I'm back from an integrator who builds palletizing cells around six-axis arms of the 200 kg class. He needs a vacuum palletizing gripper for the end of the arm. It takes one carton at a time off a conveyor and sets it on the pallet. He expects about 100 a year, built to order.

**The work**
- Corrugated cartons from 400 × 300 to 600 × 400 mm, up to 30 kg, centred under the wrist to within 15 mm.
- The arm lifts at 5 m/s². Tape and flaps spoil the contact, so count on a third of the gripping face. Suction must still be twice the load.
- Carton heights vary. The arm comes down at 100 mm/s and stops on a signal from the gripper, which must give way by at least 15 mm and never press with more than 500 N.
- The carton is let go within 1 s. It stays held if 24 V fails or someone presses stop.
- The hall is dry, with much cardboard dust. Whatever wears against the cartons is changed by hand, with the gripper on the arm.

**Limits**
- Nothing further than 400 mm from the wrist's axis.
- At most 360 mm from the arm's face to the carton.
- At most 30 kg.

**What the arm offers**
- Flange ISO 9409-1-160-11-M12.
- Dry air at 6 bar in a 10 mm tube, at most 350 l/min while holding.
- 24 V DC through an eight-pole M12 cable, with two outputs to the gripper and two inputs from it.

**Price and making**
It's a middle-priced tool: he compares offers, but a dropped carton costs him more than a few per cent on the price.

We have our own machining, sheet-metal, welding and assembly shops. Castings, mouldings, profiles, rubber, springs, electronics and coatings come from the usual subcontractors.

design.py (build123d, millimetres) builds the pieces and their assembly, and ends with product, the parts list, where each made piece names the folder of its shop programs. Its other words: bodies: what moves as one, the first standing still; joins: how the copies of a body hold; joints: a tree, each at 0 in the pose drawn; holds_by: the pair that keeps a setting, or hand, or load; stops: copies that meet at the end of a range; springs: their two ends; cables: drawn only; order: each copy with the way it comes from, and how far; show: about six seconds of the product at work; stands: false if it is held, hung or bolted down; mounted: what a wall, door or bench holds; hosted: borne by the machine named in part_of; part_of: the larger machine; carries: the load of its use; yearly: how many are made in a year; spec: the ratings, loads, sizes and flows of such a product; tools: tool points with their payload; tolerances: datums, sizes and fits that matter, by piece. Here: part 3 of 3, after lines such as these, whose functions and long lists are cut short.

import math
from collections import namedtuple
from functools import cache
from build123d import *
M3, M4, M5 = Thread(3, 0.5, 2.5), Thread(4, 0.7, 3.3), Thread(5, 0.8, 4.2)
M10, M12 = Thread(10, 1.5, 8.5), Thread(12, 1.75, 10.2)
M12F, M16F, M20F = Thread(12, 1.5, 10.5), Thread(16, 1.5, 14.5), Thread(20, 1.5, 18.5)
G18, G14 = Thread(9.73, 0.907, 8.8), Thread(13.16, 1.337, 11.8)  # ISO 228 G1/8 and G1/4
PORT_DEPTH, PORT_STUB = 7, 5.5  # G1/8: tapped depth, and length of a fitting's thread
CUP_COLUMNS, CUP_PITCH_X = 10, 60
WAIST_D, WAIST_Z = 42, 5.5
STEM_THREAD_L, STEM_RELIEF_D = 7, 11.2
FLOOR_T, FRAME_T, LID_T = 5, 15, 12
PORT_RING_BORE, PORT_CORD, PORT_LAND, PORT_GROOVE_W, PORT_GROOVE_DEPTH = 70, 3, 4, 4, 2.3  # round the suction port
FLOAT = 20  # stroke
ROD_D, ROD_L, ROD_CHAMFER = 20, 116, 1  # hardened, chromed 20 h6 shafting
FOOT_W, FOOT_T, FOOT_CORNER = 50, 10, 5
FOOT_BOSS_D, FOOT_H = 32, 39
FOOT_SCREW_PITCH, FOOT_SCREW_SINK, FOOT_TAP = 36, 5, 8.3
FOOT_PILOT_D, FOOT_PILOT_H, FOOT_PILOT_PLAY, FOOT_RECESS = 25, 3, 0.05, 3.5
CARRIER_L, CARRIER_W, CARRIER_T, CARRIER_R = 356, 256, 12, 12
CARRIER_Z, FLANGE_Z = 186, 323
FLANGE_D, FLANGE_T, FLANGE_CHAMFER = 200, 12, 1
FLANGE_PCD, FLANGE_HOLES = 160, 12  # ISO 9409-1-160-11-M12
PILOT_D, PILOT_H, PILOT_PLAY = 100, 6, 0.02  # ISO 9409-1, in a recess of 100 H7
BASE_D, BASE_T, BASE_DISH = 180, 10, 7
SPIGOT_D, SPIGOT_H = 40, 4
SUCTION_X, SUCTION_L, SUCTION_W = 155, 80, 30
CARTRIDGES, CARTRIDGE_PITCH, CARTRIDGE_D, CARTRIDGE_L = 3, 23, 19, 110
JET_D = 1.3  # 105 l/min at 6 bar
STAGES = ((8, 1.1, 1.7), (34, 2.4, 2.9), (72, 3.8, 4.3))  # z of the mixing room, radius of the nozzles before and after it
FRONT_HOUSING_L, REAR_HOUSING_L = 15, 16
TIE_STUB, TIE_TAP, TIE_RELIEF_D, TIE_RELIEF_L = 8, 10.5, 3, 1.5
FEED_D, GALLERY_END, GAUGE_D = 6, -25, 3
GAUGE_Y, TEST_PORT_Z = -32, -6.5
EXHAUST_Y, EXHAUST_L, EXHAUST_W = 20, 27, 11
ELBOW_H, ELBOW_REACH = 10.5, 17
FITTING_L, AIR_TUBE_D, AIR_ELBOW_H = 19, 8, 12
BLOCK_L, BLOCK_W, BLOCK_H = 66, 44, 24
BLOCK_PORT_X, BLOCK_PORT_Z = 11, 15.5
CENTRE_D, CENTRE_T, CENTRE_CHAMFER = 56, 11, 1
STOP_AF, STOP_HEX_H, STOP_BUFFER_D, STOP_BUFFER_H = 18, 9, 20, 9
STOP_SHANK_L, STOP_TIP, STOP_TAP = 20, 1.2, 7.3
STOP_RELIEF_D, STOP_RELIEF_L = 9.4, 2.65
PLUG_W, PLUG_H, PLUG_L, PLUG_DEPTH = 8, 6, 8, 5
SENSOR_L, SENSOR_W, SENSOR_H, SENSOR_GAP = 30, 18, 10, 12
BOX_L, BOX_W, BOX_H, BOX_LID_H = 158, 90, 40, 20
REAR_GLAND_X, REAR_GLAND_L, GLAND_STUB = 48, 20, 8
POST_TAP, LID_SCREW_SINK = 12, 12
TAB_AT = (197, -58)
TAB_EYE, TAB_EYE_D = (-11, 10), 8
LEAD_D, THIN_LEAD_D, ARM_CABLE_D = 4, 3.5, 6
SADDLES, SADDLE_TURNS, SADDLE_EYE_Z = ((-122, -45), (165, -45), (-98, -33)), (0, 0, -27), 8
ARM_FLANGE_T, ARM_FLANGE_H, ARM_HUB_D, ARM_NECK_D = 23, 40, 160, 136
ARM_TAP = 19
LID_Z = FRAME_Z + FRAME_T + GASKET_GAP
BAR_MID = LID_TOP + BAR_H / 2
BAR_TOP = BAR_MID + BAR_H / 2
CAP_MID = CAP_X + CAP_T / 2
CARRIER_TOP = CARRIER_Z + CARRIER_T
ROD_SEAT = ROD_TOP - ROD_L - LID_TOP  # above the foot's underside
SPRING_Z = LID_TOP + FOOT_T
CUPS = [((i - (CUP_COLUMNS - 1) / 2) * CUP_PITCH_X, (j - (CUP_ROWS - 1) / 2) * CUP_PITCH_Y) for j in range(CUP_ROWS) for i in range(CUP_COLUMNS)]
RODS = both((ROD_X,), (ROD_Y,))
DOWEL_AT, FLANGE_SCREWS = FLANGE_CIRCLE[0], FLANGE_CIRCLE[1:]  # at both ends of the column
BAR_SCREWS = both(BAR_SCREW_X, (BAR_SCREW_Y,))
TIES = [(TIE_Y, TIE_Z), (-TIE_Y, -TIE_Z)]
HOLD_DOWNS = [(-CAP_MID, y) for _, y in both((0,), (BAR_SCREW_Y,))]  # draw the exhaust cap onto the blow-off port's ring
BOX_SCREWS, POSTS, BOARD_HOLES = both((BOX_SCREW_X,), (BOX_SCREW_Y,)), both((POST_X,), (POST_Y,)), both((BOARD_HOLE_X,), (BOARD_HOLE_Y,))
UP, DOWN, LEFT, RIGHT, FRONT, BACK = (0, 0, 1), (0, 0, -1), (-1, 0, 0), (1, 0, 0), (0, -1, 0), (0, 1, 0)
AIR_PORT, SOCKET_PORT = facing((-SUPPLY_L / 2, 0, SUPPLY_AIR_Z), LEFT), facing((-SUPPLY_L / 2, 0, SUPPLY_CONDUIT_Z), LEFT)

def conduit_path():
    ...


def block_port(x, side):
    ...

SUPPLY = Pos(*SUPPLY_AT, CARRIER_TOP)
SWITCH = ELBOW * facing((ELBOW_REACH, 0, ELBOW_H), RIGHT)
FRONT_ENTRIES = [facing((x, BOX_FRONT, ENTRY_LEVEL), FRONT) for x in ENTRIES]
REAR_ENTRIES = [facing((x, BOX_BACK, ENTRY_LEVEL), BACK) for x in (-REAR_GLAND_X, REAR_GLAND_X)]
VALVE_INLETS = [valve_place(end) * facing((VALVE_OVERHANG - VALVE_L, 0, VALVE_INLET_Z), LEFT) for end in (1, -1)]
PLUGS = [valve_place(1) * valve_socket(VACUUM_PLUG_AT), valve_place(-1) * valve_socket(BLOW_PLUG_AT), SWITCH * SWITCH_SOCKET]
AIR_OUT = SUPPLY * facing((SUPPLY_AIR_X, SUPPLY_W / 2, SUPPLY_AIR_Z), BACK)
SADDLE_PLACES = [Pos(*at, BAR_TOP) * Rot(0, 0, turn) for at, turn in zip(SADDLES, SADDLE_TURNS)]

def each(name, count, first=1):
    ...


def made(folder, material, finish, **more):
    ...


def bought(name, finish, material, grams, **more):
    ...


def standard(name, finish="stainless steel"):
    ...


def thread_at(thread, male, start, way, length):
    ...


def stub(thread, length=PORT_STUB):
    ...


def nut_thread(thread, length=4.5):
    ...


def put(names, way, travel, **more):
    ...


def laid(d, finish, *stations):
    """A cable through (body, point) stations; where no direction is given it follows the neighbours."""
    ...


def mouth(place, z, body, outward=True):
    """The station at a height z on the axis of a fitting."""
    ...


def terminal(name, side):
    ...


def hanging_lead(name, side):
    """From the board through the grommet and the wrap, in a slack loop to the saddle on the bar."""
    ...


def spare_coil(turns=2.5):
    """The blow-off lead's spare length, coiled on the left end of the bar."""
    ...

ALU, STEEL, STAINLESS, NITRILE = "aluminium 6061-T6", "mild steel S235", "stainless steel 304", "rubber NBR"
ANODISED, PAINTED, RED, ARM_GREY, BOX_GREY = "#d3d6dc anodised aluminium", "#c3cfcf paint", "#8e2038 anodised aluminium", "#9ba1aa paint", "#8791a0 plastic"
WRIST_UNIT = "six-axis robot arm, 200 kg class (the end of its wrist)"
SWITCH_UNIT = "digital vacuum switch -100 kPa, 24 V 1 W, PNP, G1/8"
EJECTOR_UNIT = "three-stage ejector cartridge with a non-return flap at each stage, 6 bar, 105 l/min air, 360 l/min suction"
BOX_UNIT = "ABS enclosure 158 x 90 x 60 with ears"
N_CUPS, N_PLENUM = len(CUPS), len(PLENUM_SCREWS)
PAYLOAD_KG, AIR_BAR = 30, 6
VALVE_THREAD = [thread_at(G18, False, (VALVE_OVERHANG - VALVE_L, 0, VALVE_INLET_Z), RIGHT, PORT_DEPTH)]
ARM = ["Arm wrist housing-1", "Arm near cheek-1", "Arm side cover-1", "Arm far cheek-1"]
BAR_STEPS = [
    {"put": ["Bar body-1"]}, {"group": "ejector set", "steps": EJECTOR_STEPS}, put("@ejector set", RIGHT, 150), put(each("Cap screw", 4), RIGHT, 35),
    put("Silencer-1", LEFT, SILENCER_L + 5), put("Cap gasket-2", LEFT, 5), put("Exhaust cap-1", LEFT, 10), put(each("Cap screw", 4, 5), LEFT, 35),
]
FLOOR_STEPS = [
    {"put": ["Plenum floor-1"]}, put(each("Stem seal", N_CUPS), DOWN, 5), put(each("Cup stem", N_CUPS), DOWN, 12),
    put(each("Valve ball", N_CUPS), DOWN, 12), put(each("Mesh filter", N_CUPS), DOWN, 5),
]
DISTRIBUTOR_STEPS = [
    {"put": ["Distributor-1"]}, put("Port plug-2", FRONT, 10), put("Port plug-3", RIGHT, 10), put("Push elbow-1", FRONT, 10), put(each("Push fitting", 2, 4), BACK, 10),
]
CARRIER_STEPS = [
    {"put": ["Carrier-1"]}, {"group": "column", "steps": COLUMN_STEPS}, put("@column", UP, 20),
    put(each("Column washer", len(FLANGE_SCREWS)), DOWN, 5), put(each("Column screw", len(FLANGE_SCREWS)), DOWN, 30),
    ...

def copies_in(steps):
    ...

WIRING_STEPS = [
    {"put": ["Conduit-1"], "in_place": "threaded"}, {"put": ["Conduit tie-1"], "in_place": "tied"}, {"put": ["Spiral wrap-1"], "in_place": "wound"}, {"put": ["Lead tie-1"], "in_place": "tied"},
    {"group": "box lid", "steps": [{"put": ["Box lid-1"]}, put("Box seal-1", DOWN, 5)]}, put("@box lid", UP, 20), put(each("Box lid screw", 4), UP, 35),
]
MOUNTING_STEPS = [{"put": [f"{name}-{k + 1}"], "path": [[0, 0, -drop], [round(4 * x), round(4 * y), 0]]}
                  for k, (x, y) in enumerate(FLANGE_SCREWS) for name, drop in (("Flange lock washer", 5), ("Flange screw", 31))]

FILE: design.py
PLATE_STEPS = [
    {"put": ["Plenum lid-1"]}, put("Plenum gasket-1", DOWN, 10), put("Plenum frame-1", DOWN, 20), put("Plenum gasket-2", DOWN, 10),
    {"group": "cup floor", "steps": FLOOR_STEPS}, put("@cup floor", DOWN, 20),
    put(each("Plenum screw", N_PLENUM), DOWN, 75), put(each("Plenum washer", N_PLENUM), UP, 15), put(each("Plenum nut", N_PLENUM), UP, 15),
    put(["Port ring-1", "Blow-off ring-1"], UP, 15), {"group": "bar", "steps": BAR_STEPS}, put("@bar", UP, 20), put(each("Bar screw", len(BAR_SCREWS + HOLD_DOWNS)), UP, 45),
    put("Switch elbow-1", UP, 10), put(["Vacuum switch-1", "Switch display-1"], SWITCH.z_axis.direction, 12), put(each("Valve ring", 2), UP, 25),
    put(["Vacuum valve-1", "Blow-off valve-1"], UP, 30), put(each("Valve screw", 4), UP, 45), put("Push fitting-2", LEFT, 10), put("Push fitting-3", RIGHT, 10),
    *[put(f"Lead plug-{k + 1}", place.z_axis.direction, PLUG_DEPTH + 2) for k, place in enumerate(PLUGS)],
    {"group": "distributor", "steps": DISTRIBUTOR_STEPS}, put("@distributor", UP, 40), put("Centre disc-1", UP, 15), put(each("Centre screw", 2), UP, 45),
    put("Stop nut-1", UP, 10), put("Stop stem-1", UP, 20), put("Stop buffer-1", UP, 10), put(each("Tie saddle", len(SADDLES)), UP, 10),
    *[step for k in range(1, 5) for step in (
        {"group": f"guide {k}", "steps": [{"put": [f"Rod foot-{k}"]}, put(f"Guide rod-{k}", UP, 30), put(f"Rod screw-{k + 4}", DOWN, 40)]}, put(f"@guide {k}", UP, 20))],
    put(each("Foot screw", 16), UP, 45), put(each("Spring", 4), UP, 125),
]
BUSHING_STEPS = [put(each("Ball bushing", 4), UP, 50), put(each("Bushing screw", 16), UP, 25)]
HANGING_STEPS = [put(each("Buffer washer", 4), UP, 10), put(each("Stop disc", 4), UP, 10), put(each("Rod lock washer", 4), UP, 10), put(each("Rod screw", 4), UP, 30)]
CUP_STEPS = [
    *[step for k in range(1, N_CUPS + 1) for step in ({"group": f"cup {k}", "steps": [{"put": [f"Suction cup-{k}"]}, put(f"Neck ring-{k}", UP, 10)]}, put(f"@cup {k}", DOWN, 15))],
]

product = {
    "name": "Vacuum palletizing gripper",
    "yearly": 100,
    "part_of": "palletizing robot",
    "stands": False,
    "mounted": ["Arm wrist housing-1"],
    "pieces": {
        # The wrist's masses are estimates for what is drawn of it
        "Arm wrist housing": bought(WRIST_UNIT, ARM_GREY, "cast iron", 11000),
        "Arm near cheek": bought(WRIST_UNIT, "#aeb4bf paint", "cast iron", 2000),
        "Arm side cover": bought(WRIST_UNIT, "#b6bbc7 paint", "aluminium A356", 500),
        "Arm far cheek": bought(WRIST_UNIT, ARM_GREY, "cast iron", 10000),
        "Arm tool flange": bought(WRIST_UNIT, "#1e1e20 paint", "steel C45", 6500, threads=[thread_at(M12, False, (x, y, 0), UP, ARM_TAP) for x, y in FLANGE_SCREWS]),
        "Top flange": made("top_flange", STEEL, PAINTED),
        "Column tube": made("column_tube", STEEL, PAINTED),
        "Column foot": made("column_foot", STEEL, PAINTED),
        "Carrier": made("carrier", ALU, ANODISED),
        "Supply block": made("supply_block", ALU, ANODISED),
        "Conduit tab": made("conduit_tab", STAINLESS, "stainless steel"),
        "Shelf": made("shelf", "aluminium 5052-H32", ANODISED),
        "Terminal board": made("terminal_board", "FR4", "green plastic"),
        "Plenum lid": made("plenum_lid", ALU, ANODISED),
        "Plenum frame": made("plenum_frame", ALU, "#b4bccb anodised aluminium"),
        "Plenum floor": made("plenum_floor", ALU, ANODISED, threads=[thread_at(G14, False, (x, y, 0), UP, FLOOR_T) for x, y in CUPS]),
        "Plenum gasket": made("plenum_gasket", NITRILE, "black rubber"),
        "Cup stem": made("cup_stem", ALU, "aluminium", threads=[thread_at(G14, True, (0, 0, 0), UP, STEM_THREAD_L)]),
        "Suction cup": made("suction_cup", "silicone", "#9c2236 rubber"),
        "Neck ring": made("neck_ring", "silicone", "#d9902f rubber"),
        "Rod foot": made("rod_foot", ALU, ANODISED),
        "Guide rod": made("guide_rod", "hardened shaft steel", "chrome"),
        "Spring": made("spring", STAINLESS, "stainless steel"),
        "Buffer washer": made("buffer_washer", NITRILE, "#c9c9c4 rubber"),
        "Stop disc": made("stop_disc", STAINLESS, "stainless steel"),
        "Bar body": made("bar_body", "aluminium 6063-T6", "#b7bdc3 anodised aluminium"),
        "Cap gasket": made("cap_gasket", NITRILE, "black rubber"),
        "Supply cap": made("supply_cap", ALU, RED, threads=[thread_at(M4, False, (-FRONT_HOUSING_L, y, z), RIGHT, TIE_TAP) for y, z in TIES]),
        "Exhaust cap": made("exhaust_cap", ALU, RED),
        "Tie rod": made("tie_rod", "stainless steel 303", "stainless steel", threads=[thread_at(M4, True, (0, 0, -TIE_RELIEF_L), DOWN, TIE_STUB - TIE_RELIEF_L)]),
        "Rear housing": made("rear_housing", ALU, "aluminium"),
        "Silencer": made("silencer", "foam", "dark grey foam"),
        "Distributor": made("distributor", ALU, "#3a3d3c anodised aluminium"),
        "Centre disc": made("centre_disc", ALU, ANODISED, threads=nut_thread(M12, CENTRE_T)),
        "Stop stem": made("stop_stem", "free-cutting steel 11SMnPb30", "nickel", threads=[thread_at(M12, True, (0, 0, -STOP_HEX_H - STOP_SHANK_L), UP, STOP_SHANK_L - STOP_RELIEF_L)]),
        "Ball bushing": bought("flanged linear ball bushing LMF20UU", "steel", "bearing steel 100Cr6", 180),
        "Ejector cartridge": bought(EJECTOR_UNIT, "blue plastic", "acetal (POM)", 25),
        "Non-return flap": bought(EJECTOR_UNIT, "black rubber", NITRILE, 0.2),
        "Vacuum valve": bought("2/2 solenoid valve, normally open, 24 V 2 W, G1/8", "#26272a plastic", "PA6-GF30", 110, threads=VALVE_THREAD),
        "Blow-off valve": bought("2/2 solenoid valve with throttle, normally closed, 24 V 2 W, G1/8", "#cfcfca plastic", "PA6-GF30", 110, threads=VALVE_THREAD),
        "Vacuum switch": bought(SWITCH_UNIT, "#cfcbbd plastic", "PBT-GF30", 40, threads=stub(G18)),
        "Switch display": bought(SWITCH_UNIT, "#d81b50 plastic", "acrylic", 1),
        "Lead plug": bought("keyed latching plug on a lead, 3 poles", "black plastic", "PA6", 1),
        "Switch elbow": bought("street elbow G1/8", "#6b5634 brass", "brass CW617N", 25, threads=stub(G18) + [thread_at(G18, False, (ELBOW_REACH, 0, ELBOW_H), LEFT, PORT_DEPTH)]),
        "Proximity switch": bought("flat inductive proximity switch 5 mm, 24 V 0.3 W, PNP", "black plastic", "PBT-GF30", 12),
        "Push fitting": bought("push-in fitting G1/8 for 8 mm tube", "black plastic", "brass CW617N", 11, threads=stub(G18)),
        "Push elbow": bought("push-in swivel elbow G1/8 for 8 mm tube", "black plastic", "PBT-GF30", 13, threads=stub(G18)),
        "Air inlet": bought("push-in fitting G1/4 for 10 mm tube", "nickel", "brass CW617N", 18, threads=stub(G14)),
        "Port plug": bought("sealed socket plug G1/8", "blackened steel", "free-cutting steel 11SMnPb30", 5, threads=stub(G18)),
        "Test port cap": bought("capped test point G1/8", "black plastic", "PA6", 4, threads=stub(G18)),
        "Stop buffer": bought("ribbed rubber buffer 20 x 9 with M5 stud", "black rubber", NITRILE, 6, threads=stub(M5, 6)),
        "Stem seal": bought("nylon sealing washer G1/4", "white plastic", "PA6", 0.3),
        "Tie seal": bought("bonded sealing washer M4", "zinc steel", STEEL, 0.2),
        "Valve ball": bought("acetal ball 6", "white plastic", "acetal (POM)", 0.16, rattles=True),  # loose in its stem until the flow lifts it onto its seat
        "Mesh filter": bought("rimmed mesh filter disc 10", "stainless steel", STAINLESS, 0.3),
        "Nose ring": standard("ORING 9.5x1.5", "black rubber"),
        "Tail ring": standard("ORING 13.5x1.5", "black rubber"),
        "Blow-off ring": standard("ORING 8x1.5", "black rubber"),
        "Port ring": bought(f"O-ring {PORT_RING_BORE} x {PORT_CORD} NBR", "black rubber", NITRILE, 2),
        "Valve ring": standard("ORING 8x1.5", "black rubber"),
        "Housing ring": bought("hollow-cord O-ring 50 x 4, wall 0.8, NBR", "black rubber", NITRILE, 1.7),
        "Junction box": bought(BOX_UNIT + ", base", BOX_GREY, "ABS", 130, threads=[thread_at(M4, False, (x, y, BOX_H), DOWN, POST_TAP) for x, y in POSTS]),
        "Box lid": bought(BOX_UNIT + ", lid", BOX_GREY, "ABS", 75),
        "Box seal": bought(BOX_UNIT + ", seal", "white rubber", "silicone", 1),
        "Lead grommet": bought("strain relief grommet for an 18 mm hole, two 4 mm leads", "black rubber", "rubber EPDM", 3),
        "Tab grommet": bought("rubber grommet for an 8 mm hole", "black rubber", "rubber EPDM", 0.5),
        "Spare gland": bought("cable gland M16x1.5", "white plastic", "PA6", 6, threads=stub(M16F, GLAND_STUB)),
        "Gland plug": bought("gland blanking plug 7", "black rubber", "rubber EPDM", 0.5),
        "Spare gland nut": bought("gland lock nut M16x1.5", "white plastic", "PA6", 1, threads=nut_thread(M16F)),
        "Rear gland": bought("cable gland M12x1.5", "white plastic", "PA6", 4, threads=stub(M12F, GLAND_STUB)),
        "Rear gland nut": bought("gland lock nut M12x1.5", "white plastic", "PA6", 1, threads=nut_thread(M12F)),
        "Conduit fitting": bought("conduit fitting M20x1.5 for AD15.8", "black plastic", "PA6", 8, threads=stub(M20F, GLAND_STUB)),
        "Conduit nut": bought("gland lock nut M20x1.5", "black plastic", "PA6", 1, threads=nut_thread(M20F)),
        "Conduit": bought("corrugated conduit hose AD15.8", "#232326 plastic", "PA6", 25, flexible=True),
        "Conduit tie": bought("cable tie 3.6 x 100", "black plastic", "PA6", 0.5, flexible=True),
        "Lead tie": bought("cable tie 3.6 x 100, trimmed", "white plastic", "PA6", 0.3, flexible=True),
        "Spiral wrap": bought("spiral cable wrap band 8", "#d5d8e0 plastic", "HDPE", 2, flexible=True),
        "Tie saddle": bought("adhesive cable tie saddle 19 x 19 with tie", "white plastic", "PA6", 2),
        "Arm socket": bought("M12 panel connector, 8 poles, M16x1.5, with 1.2 m of moulded-on cable", "nickel", "brass CW617N", 20, threads=stub(M16F, GLAND_STUB)),
        "Flange dowel": bought("ground diamond locating pin 12, shank 8 n6", "steel", "case-hardening steel 16MnCr5", 12),
        "Flange lock washer": bought("spring lock washer DIN 7980 M12", "steel", "spring steel", 2.5),
        "Rod lock washer": bought("spring lock washer DIN 7980 M10", "steel", "spring steel", 2),
        "Flange screw": standard("ISO4762 M12x30", "zinc steel"),
        "Column washer": standard("ISO7089 M10"),
        "Column screw": standard("ISO4762 M10x25"),
        "Rod screw": standard("ISO4762 M10x25"),
        "Bushing screw": standard("ISO4762 M5x12"),
        "Foot screw": standard("ISO4762 M5x12"),
        "Shelf screw": standard("ISO4762 M5x12"),
        "Supply block screw": standard("ISO4762 M5x20"),
        "Sensor screw": standard("ISO4762 M3x12"),
        "Cap screw": standard("ISO4762 M4x25"),
        "Tie screw": standard("ISO4762 M4x25"),
        "Valve screw": standard("ISO4762 M4x35"),
        "Centre screw": standard("ISO4762 M4x35"),
        "Bar screw": standard("ISO7380 M4x40"),
        "Tab screw": standard("ISO7380 M4x12"),
        "Box screw": standard("ISO7380 M4x16"),
        "Box screw seal": bought("bonded sealing washer M4", "zinc steel", STEEL, 0.2),
        "Box washer": bought("large washer ISO 7093 M4", "stainless steel", STAINLESS, 0.8),
        "Box nut": standard("ISO10511 M4"),
        "Box lid screw": standard("ISO7045 M4x16"),
        "Board screw": standard("TAPPING 2.9x9.5"),
        "Plenum screw": standard("ISO10642 M5x45"),
        "Plenum washer": standard("ISO7089 M5"),
        "Plenum nut": standard("ISO7040 M5"),
        "Stop nut": standard("ISO4035 M12"),
    },
    "bodies": {
        "arm": ARM,
        "carrier": ["Arm tool flange-1", *copies_in(CARRIER_STEPS + BUSHING_STEPS + WIRING_STEPS + MOUNTING_STEPS)],
        "plate": copies_in(PLATE_STEPS + HANGING_STEPS + CUP_STEPS),
    },
    "joins": [
        ["Column tube-1", "Column foot-1", "weld"],  # MAG fillet welds, all round
        ["Column tube-1", "Top flange-1", "weld"],
        ["Flange dowel-1", "Top flange-1", "press"],
        ["Flange dowel-2", "Column foot-1", "press"],
        *[[a, b, "press"] for a, b in zip(each("Guide rod", 4), each("Rod foot", 4))],
        ["Silencer-1", "Bar body-1", "press"],
        *[[f"Nose ring-{k}", held, "press"] for k in range(1, CARTRIDGES + 1) for held in (f"Ejector cartridge-{k}", "Supply cap-1")],  # squeezed 20%, it keeps the cartridge from turning
        *[[flap, f"Ejector cartridge-{k // len(STAGES) + 1}", "press"] for k, flap in enumerate(each("Non-return flap", CARTRIDGES * len(STAGES)))],
        *[[saddle, "Bar body-1", "glue"] for saddle in each("Tie saddle", len(SADDLES))],
        ["Lead grommet-1", "Junction box-1", "snap"],
        ["Tab grommet-1", "Conduit tab-1", "snap"],
        *[[plug, unit, "snap"] for plug, unit in zip(each("Lead plug", 3), ("Vacuum valve-1", "Blow-off valve-1", "Vacuum switch-1"))],
        ["Conduit tie-1", "Conduit-1", "tie"],
        ["Lead tie-1", "Spiral wrap-1", "tie"],
        *[["Conduit-1", fitting, "clamp"] for fitting in each("Conduit fitting", 2)],  # by the fitting's claw ring
        *[[a, b, "clamp"] for a, b in zip(each("Gland plug", 2), each("Spare gland", 2))],
        *[[a, b, "press"] for a, b in zip(each("Mesh filter", N_CUPS), each("Cup stem", N_CUPS))],
        *[[a, b, "press"] for a, b in zip(each("Suction cup", N_CUPS), each("Cup stem", N_CUPS))],  # stretched over the barb with its ring, and peeled off by hand
        *[[a, b, "press"] for a, b in zip(each("Neck ring", N_CUPS), each("Suction cup", N_CUPS))],
        *[[a, b, "press"] for a, b in zip(each("Buffer washer", 4), each("Guide rod", 4))],
    ],
    # The wrist roll is the arm's own axis, with the range that the arm's cable and air line allow.
    "joints": [
        {"name": "wrist roll", "type": "hinge", "on": "arm", "moves": "carrier", "at": [0, 0, FLANGE_Z + ARM_FLANGE_H], "axis": list(UP), "range": [-180, 180], "hosted": True},
        {"name": "float", "type": "slide", "on": "carrier", "moves": "plate", "at": [*RODS[0], CARRIER_Z], "axis": list(UP), "range": [0, FLOAT], "holds_by": "load"},
    ],
    "stops": [
        {"joint": "float", "at": 0, "between": ["Buffer washer-1", "Ball bushing-1"]},
        {"joint": "float", "at": FLOAT, "between": ["Stop buffer-1", "Column foot-1"]},
    ],
    "springs": [{"copy": f"Spring-{k + 1}", "from": ["plate", [x, y, SPRING_Z]], "to": ["carrier", [x, y, CARRIER_Z]]} for k, (x, y) in enumerate(RODS)],
    "tools": [{"on": f"Suction cup-{N_CUPS // 2 - CUP_COLUMNS // 2}", "at": [0, 0, 0], "payload_kg": PAYLOAD_KG}],
    "carries": [{"on": ["Plenum floor-1"], "newtons": round(PAYLOAD_KG * (9.81 + 5))}],

    # Supply: 24 V DC, 0.25 A, from the arm's controller through the M12 socket and the cable in the conduit to J1.
    # The board's 0.5 A fuse guards the two switches; the valves hang on the controller's short-circuit-proof outputs.
    # Vacuum valve, 2 W: controller output 1 "vacuum off", J2, black lead through the right rear gland. Blow-off valve, 2 W: output 2, J3, grey lead.
    # Vacuum switch, 1 W: input 1, J4, grey lead. Proximity switch "plate raised", 0.3 W: input 2, J5, black lead through the left rear gland.
    # Air: 6 bar, 315 l/min while sucking, from the inlet through the loop to the distributor, and on to both valves.
    # The vacuum valve is powered to stop the suction, so a stop button, a broken lead or the loss of 24 V leaves the carton held.
    # If the air fails, the cell's 100 l tank feeds the ejectors for 10 s while the arm sets the carton down.
    # If the tube tears, the flaps shut, and the plenum leaks down through the bypasses in about a second while the switch halts the arm.
    # To release, the vacuum valve shuts and the blow-off valve, throttled to 400 l/min, refills the plenum in 0.4 s; the excess leaves by the exhaust.
    # The ejectors draw 305 l/min at -30 kPa, 160 at -40 and 110 at -50. The bypasses of uncovered cups so hold the plenum at -40 kPa with no carton,
    # -50 with a third of the cups covered (1080 N against 444) and -60 with half: the switch is set to -45. "Plate raised" proves a carton at each pick.
    "cables": [
        laid(AIR_TUBE_D, "black rubber", mouth(AIR_OUT, 5, "carrier"), mouth(AIR_OUT, FITTING_L + 4, "carrier"), ("carrier", (-2, 190, 178), DOWN),
             ("plate", (-8, 130, 130), FRONT), mouth(block_port(-BLOCK_PORT_X, 1), FITTING_L + 4, "plate", False), mouth(block_port(-BLOCK_PORT_X, 1), 5, "plate", False)),
        laid(AIR_TUBE_D, "black rubber", mouth(block_port(BLOCK_PORT_X, 1), 5, "plate"), mouth(block_port(BLOCK_PORT_X, 1), FITTING_L + 2, "plate"), ("plate", (26, 86, 109)),
             ("plate", (62, 100, 99)), ("plate", (100, 82, 109)), ("plate", (132, 42, 124)), mouth(VALVE_INLETS[0], FITTING_L + 4, "plate", False), mouth(VALVE_INLETS[0], 5, "plate", False)),
        laid(AIR_TUBE_D, "black rubber", ("plate", (-BLOCK_PORT_X - 4, -BLOCK_W / 2 - AIR_ELBOW_H, BAR_TOP + BLOCK_PORT_Z), LEFT),
             ("plate", (-BLOCK_PORT_X - FITTING_L - 4, -BLOCK_W / 2 - AIR_ELBOW_H, BAR_TOP + BLOCK_PORT_Z), LEFT), ("plate", (-85, -27, 132)), ("plate", (-140, -6, 129)),
             mouth(VALVE_INLETS[1], FITTING_L + 4, "plate", False), mouth(VALVE_INLETS[1], 5, "plate", False)),
        laid(LEAD_D, "#b9bcc2 rubber", *hanging_lead("blow", -1), *spare_coil(), ("plate", (-200, -44, 139), RIGHT), ("plate", (-186, -29, 141), BACK), mouth(PLUGS[1], PLUG_L, "plate", False)),
        laid(LEAD_D, "#8d929a rubber", *hanging_lead("switch", 1), ("plate", (-143, -30, 118)), ("plate", (-126, -16, 118)),
             ("plate", (*SADDLES[2], BAR_TOP + SADDLE_EYE_Z), SADDLE_PLACES[2].x_axis.direction), ("plate", (-30, -50, 115)),
             ("plate", (100, -51, 115)), ("plate", (*SADDLES[1], BAR_TOP + SADDLE_EYE_Z), RIGHT), ("plate", (212, -44, 130), (1, 0.1, 0.25)), mouth(PLUGS[2], PLUG_L, "plate", False)),
        laid(THIN_LEAD_D, "black rubber", terminal("vacuum", 1), mouth(REAR_ENTRIES[1], -GLAND_STUB - 1, "carrier"), mouth(REAR_ENTRIES[1], REAR_GLAND_L + 1, "carrier"), ("carrier", (75, -84, 201)),
             ("carrier", (130, -64, 201)), ("carrier", (168, -46, 212)), ("carrier", (TAB_AT[0] + TAB_EYE[0], TAB_AT[1] + TAB_EYE[1], CARRIER_TOP), DOWN),
             ("plate", (172, -38, 140)), ("plate", (182, -19, 123)), mouth(PLUGS[0], PLUG_L, "plate", False)),
        laid(THIN_LEAD_D, "black rubber", terminal("sensor", 1), mouth(REAR_ENTRIES[0], -GLAND_STUB - 1, "carrier"), mouth(REAR_ENTRIES[0], REAR_GLAND_L + 1, "carrier"), ("carrier", (-62, -92, 206)),
             ("carrier", (-84, -84, 197)), ("carrier", (-80, -70, 181)), ("carrier", (-57, -57, 181)), ("carrier", (-54, -32, 181)), ("carrier", (-57, -13, 181), BACK),
             ("carrier", (-SENSOR_GAP - SENSOR_L, 0, CARRIER_Z - SENSOR_H / 2), RIGHT)),
        laid(ARM_CABLE_D, "grey rubber", terminal("arm", -1), mouth(FRONT_ENTRIES[3], 0, "carrier"),
             *[("carrier", conduit_path() @ (k / 24), conduit_path() % (k / 24)) for k in range(25)],
             mouth(SUPPLY * SOCKET_PORT, -GLAND_STUB, "carrier")),
    ],
    # Screws in metal without a lock washer or a nylon nut go in with medium thread lock; cup stems, switch and elbow with thread sealant.
    # The board screws and the box's lid screws go into its ABS dry.
    # All rings go in with silicone grease. The exhaust cap is tightened with the bar on a flat plate, flush with its underside.
    # The carrier is pressed down on its springs while each bushing is slid onto its rod and screwed tight, and until the stop discs are on.
    # The socket is screwed in while its cable hangs free; fitting and conduit are then threaded over the cable, which ends at J1.
    # The finished tool goes onto the arm with an angled key or a ratchet, for which the column leaves 88 mm under the screw heads.
    "order": [
        *PLATE_STEPS, {"group": "carrier", "steps": CARRIER_STEPS}, put("@carrier", UP, 60), *BUSHING_STEPS, *HANGING_STEPS, *WIRING_STEPS, *CUP_STEPS,
        put([*ARM, "Arm tool flange-1"], UP, 30), *MOUNTING_STEPS,
    ],
    "show": [
        {"move": {"float": FLOAT}, "seconds": 0.8},  # pressed onto a carton
        {"move": {"float": 0}, "seconds": 0.7},  # lifted
        {"move": {"wrist roll": 90}, "seconds": 1.5},  # turned to the pallet's pattern
        {"move": {"float": FLOAT}, "seconds": 0.8},  # set down
        {"move": {"float": 0}, "seconds": 0.7},
        {"move": {"wrist roll": 0}, "seconds": 1.5},
    ],
    "tolerances": {
        "Top flange": {"general": "ISO 2768-mK", "datums": [[FLANGE_PCD / 2 - 20, 0, 0], [(PILOT_D - PILOT_PLAY) / 2, 0, PILOT_H / 2]],
                       "features": [{"at": [(PILOT_D - PILOT_PLAY) / 2, 0, PILOT_H / 2], "size": "h7"}, {"at": [*DOWEL_AT, -FLANGE_T / 2], "size": "H7", "position": 0.1}]},
        "Column foot": {"general": "ISO 2768-mK", "datums": [[FLANGE_PCD / 2 - 20, 0, 0], [(SPIGOT_D - PILOT_PLAY) / 2, 0, -SPIGOT_H / 2]],
                        "features": [{"at": [(SPIGOT_D - PILOT_PLAY) / 2, 0, -SPIGOT_H / 2], "size": "h7"}, {"at": [*DOWEL_AT, BASE_T / 2], "size": "H7", "position": 0.1}]},
        "Carrier": {"general": "ISO 2768-mK", "datums": [[FLANGE_PCD / 2 - 20, 0, CARRIER_T], [SPIGOT_D / 2, 0, CARRIER_T / 2]],
                    "features": [{"at": [0, 0, CARRIER_T / 2], "size": "H7"}, {"at": [*DOWEL_AT, CARRIER_T / 2], "size": "H7", "position": 0.05},
                                 *[{"at": [x, y, CARRIER_T / 2], "size": "H10", "position": 0.1} for x, y in RODS]]},
        "Plenum lid": {"general": "ISO 2768-mK", "datums": [[0, 0, LID_T]],
                       "features": [{"at": [x, y, LID_T - FOOT_RECESS / 2], "size": "H8", "position": 0.05} for x, y in RODS]},
        "Rod foot": {"general": "ISO 2768-mK", "datums": [[FOOT_SCREW_PITCH / 2, 0, 0], [(FOOT_PILOT_D - FOOT_PILOT_PLAY) / 2, 0, -FOOT_PILOT_H / 2]],
                     "features": [{"at": [(FOOT_PILOT_D - FOOT_PILOT_PLAY) / 2, 0, -FOOT_PILOT_H / 2], "size": "h8"},
                                  {"at": [0, 0, FOOT_H - FOOT_T], "size": "H7", "position": 0.05}, {"at": [ROD_D / 2 - 2, 0, ROD_SEAT], "place": 0.05}]},
        "Guide rod": {"general": "ISO 2768-mK", "datums": [[ROD_D / 2 - 2, 0, -ROD_L]],
                      "features": [{"at": [ROD_D / 2, 0, -ROD_L / 2], "size": "h6"}, {"at": [ROD_D / 2 - 2, 0, 0], "place": 0.05}]},
    },
    "spec": {
        "grams": 25000 + 30000,  # estimates: the gripper, and the end of the arm's wrist that is drawn with it
        "volts": 24, "watts": 6,
        "mates": [["Top flange-1", f"PCD {FLANGE_PCD}"], ["Supply block-1", "G1/4"]],
        "loads": [{"in": name, "bar": AIR_BAR} for name in ("Supply block-1", "Distributor-1", "Supply cap-1")],
        "flows": [
            {"of": "air", "bar": AIR_BAR, "in": list(mouth(SUPPLY * AIR_PORT, 3, "carrier")[1]), "out": list(mouth(AIR_OUT, 3, "carrier")[1]), "bore": 5},
            {"of": "air", "bar": AIR_BAR, "in": [CAP_MID, 0, BAR_TOP - 2], "out": [-CAP_MID, EXHAUST_Y, BAR_MID], "bore": JET_D - 0.1},  # through the ejectors' jets
            {"of": "air", "bar": -0.6, "in": [*CUPS[0], WAIST_Z], "out": [-CAP_MID, EXHAUST_Y, BAR_MID], "bore": 1.5},  # from a cup, past its ball, to the exhaust
            {"of": "air", "bar": -0.6, "in": [CAP_MID, GAUGE_Y, BAR_TOP - 2], "out": [SUCTION_X, 0, LID_Z], "bore": GAUGE_D - 0.5},  # from the vacuum switch to the plenum
            {"of": "air", "bar": 0.2, "in": [-CAP_MID, 0, BAR_TOP - 2], "out": [*CUPS[0], WAIST_Z], "bore": 1.5},  # blow-off
        ],
    },
}
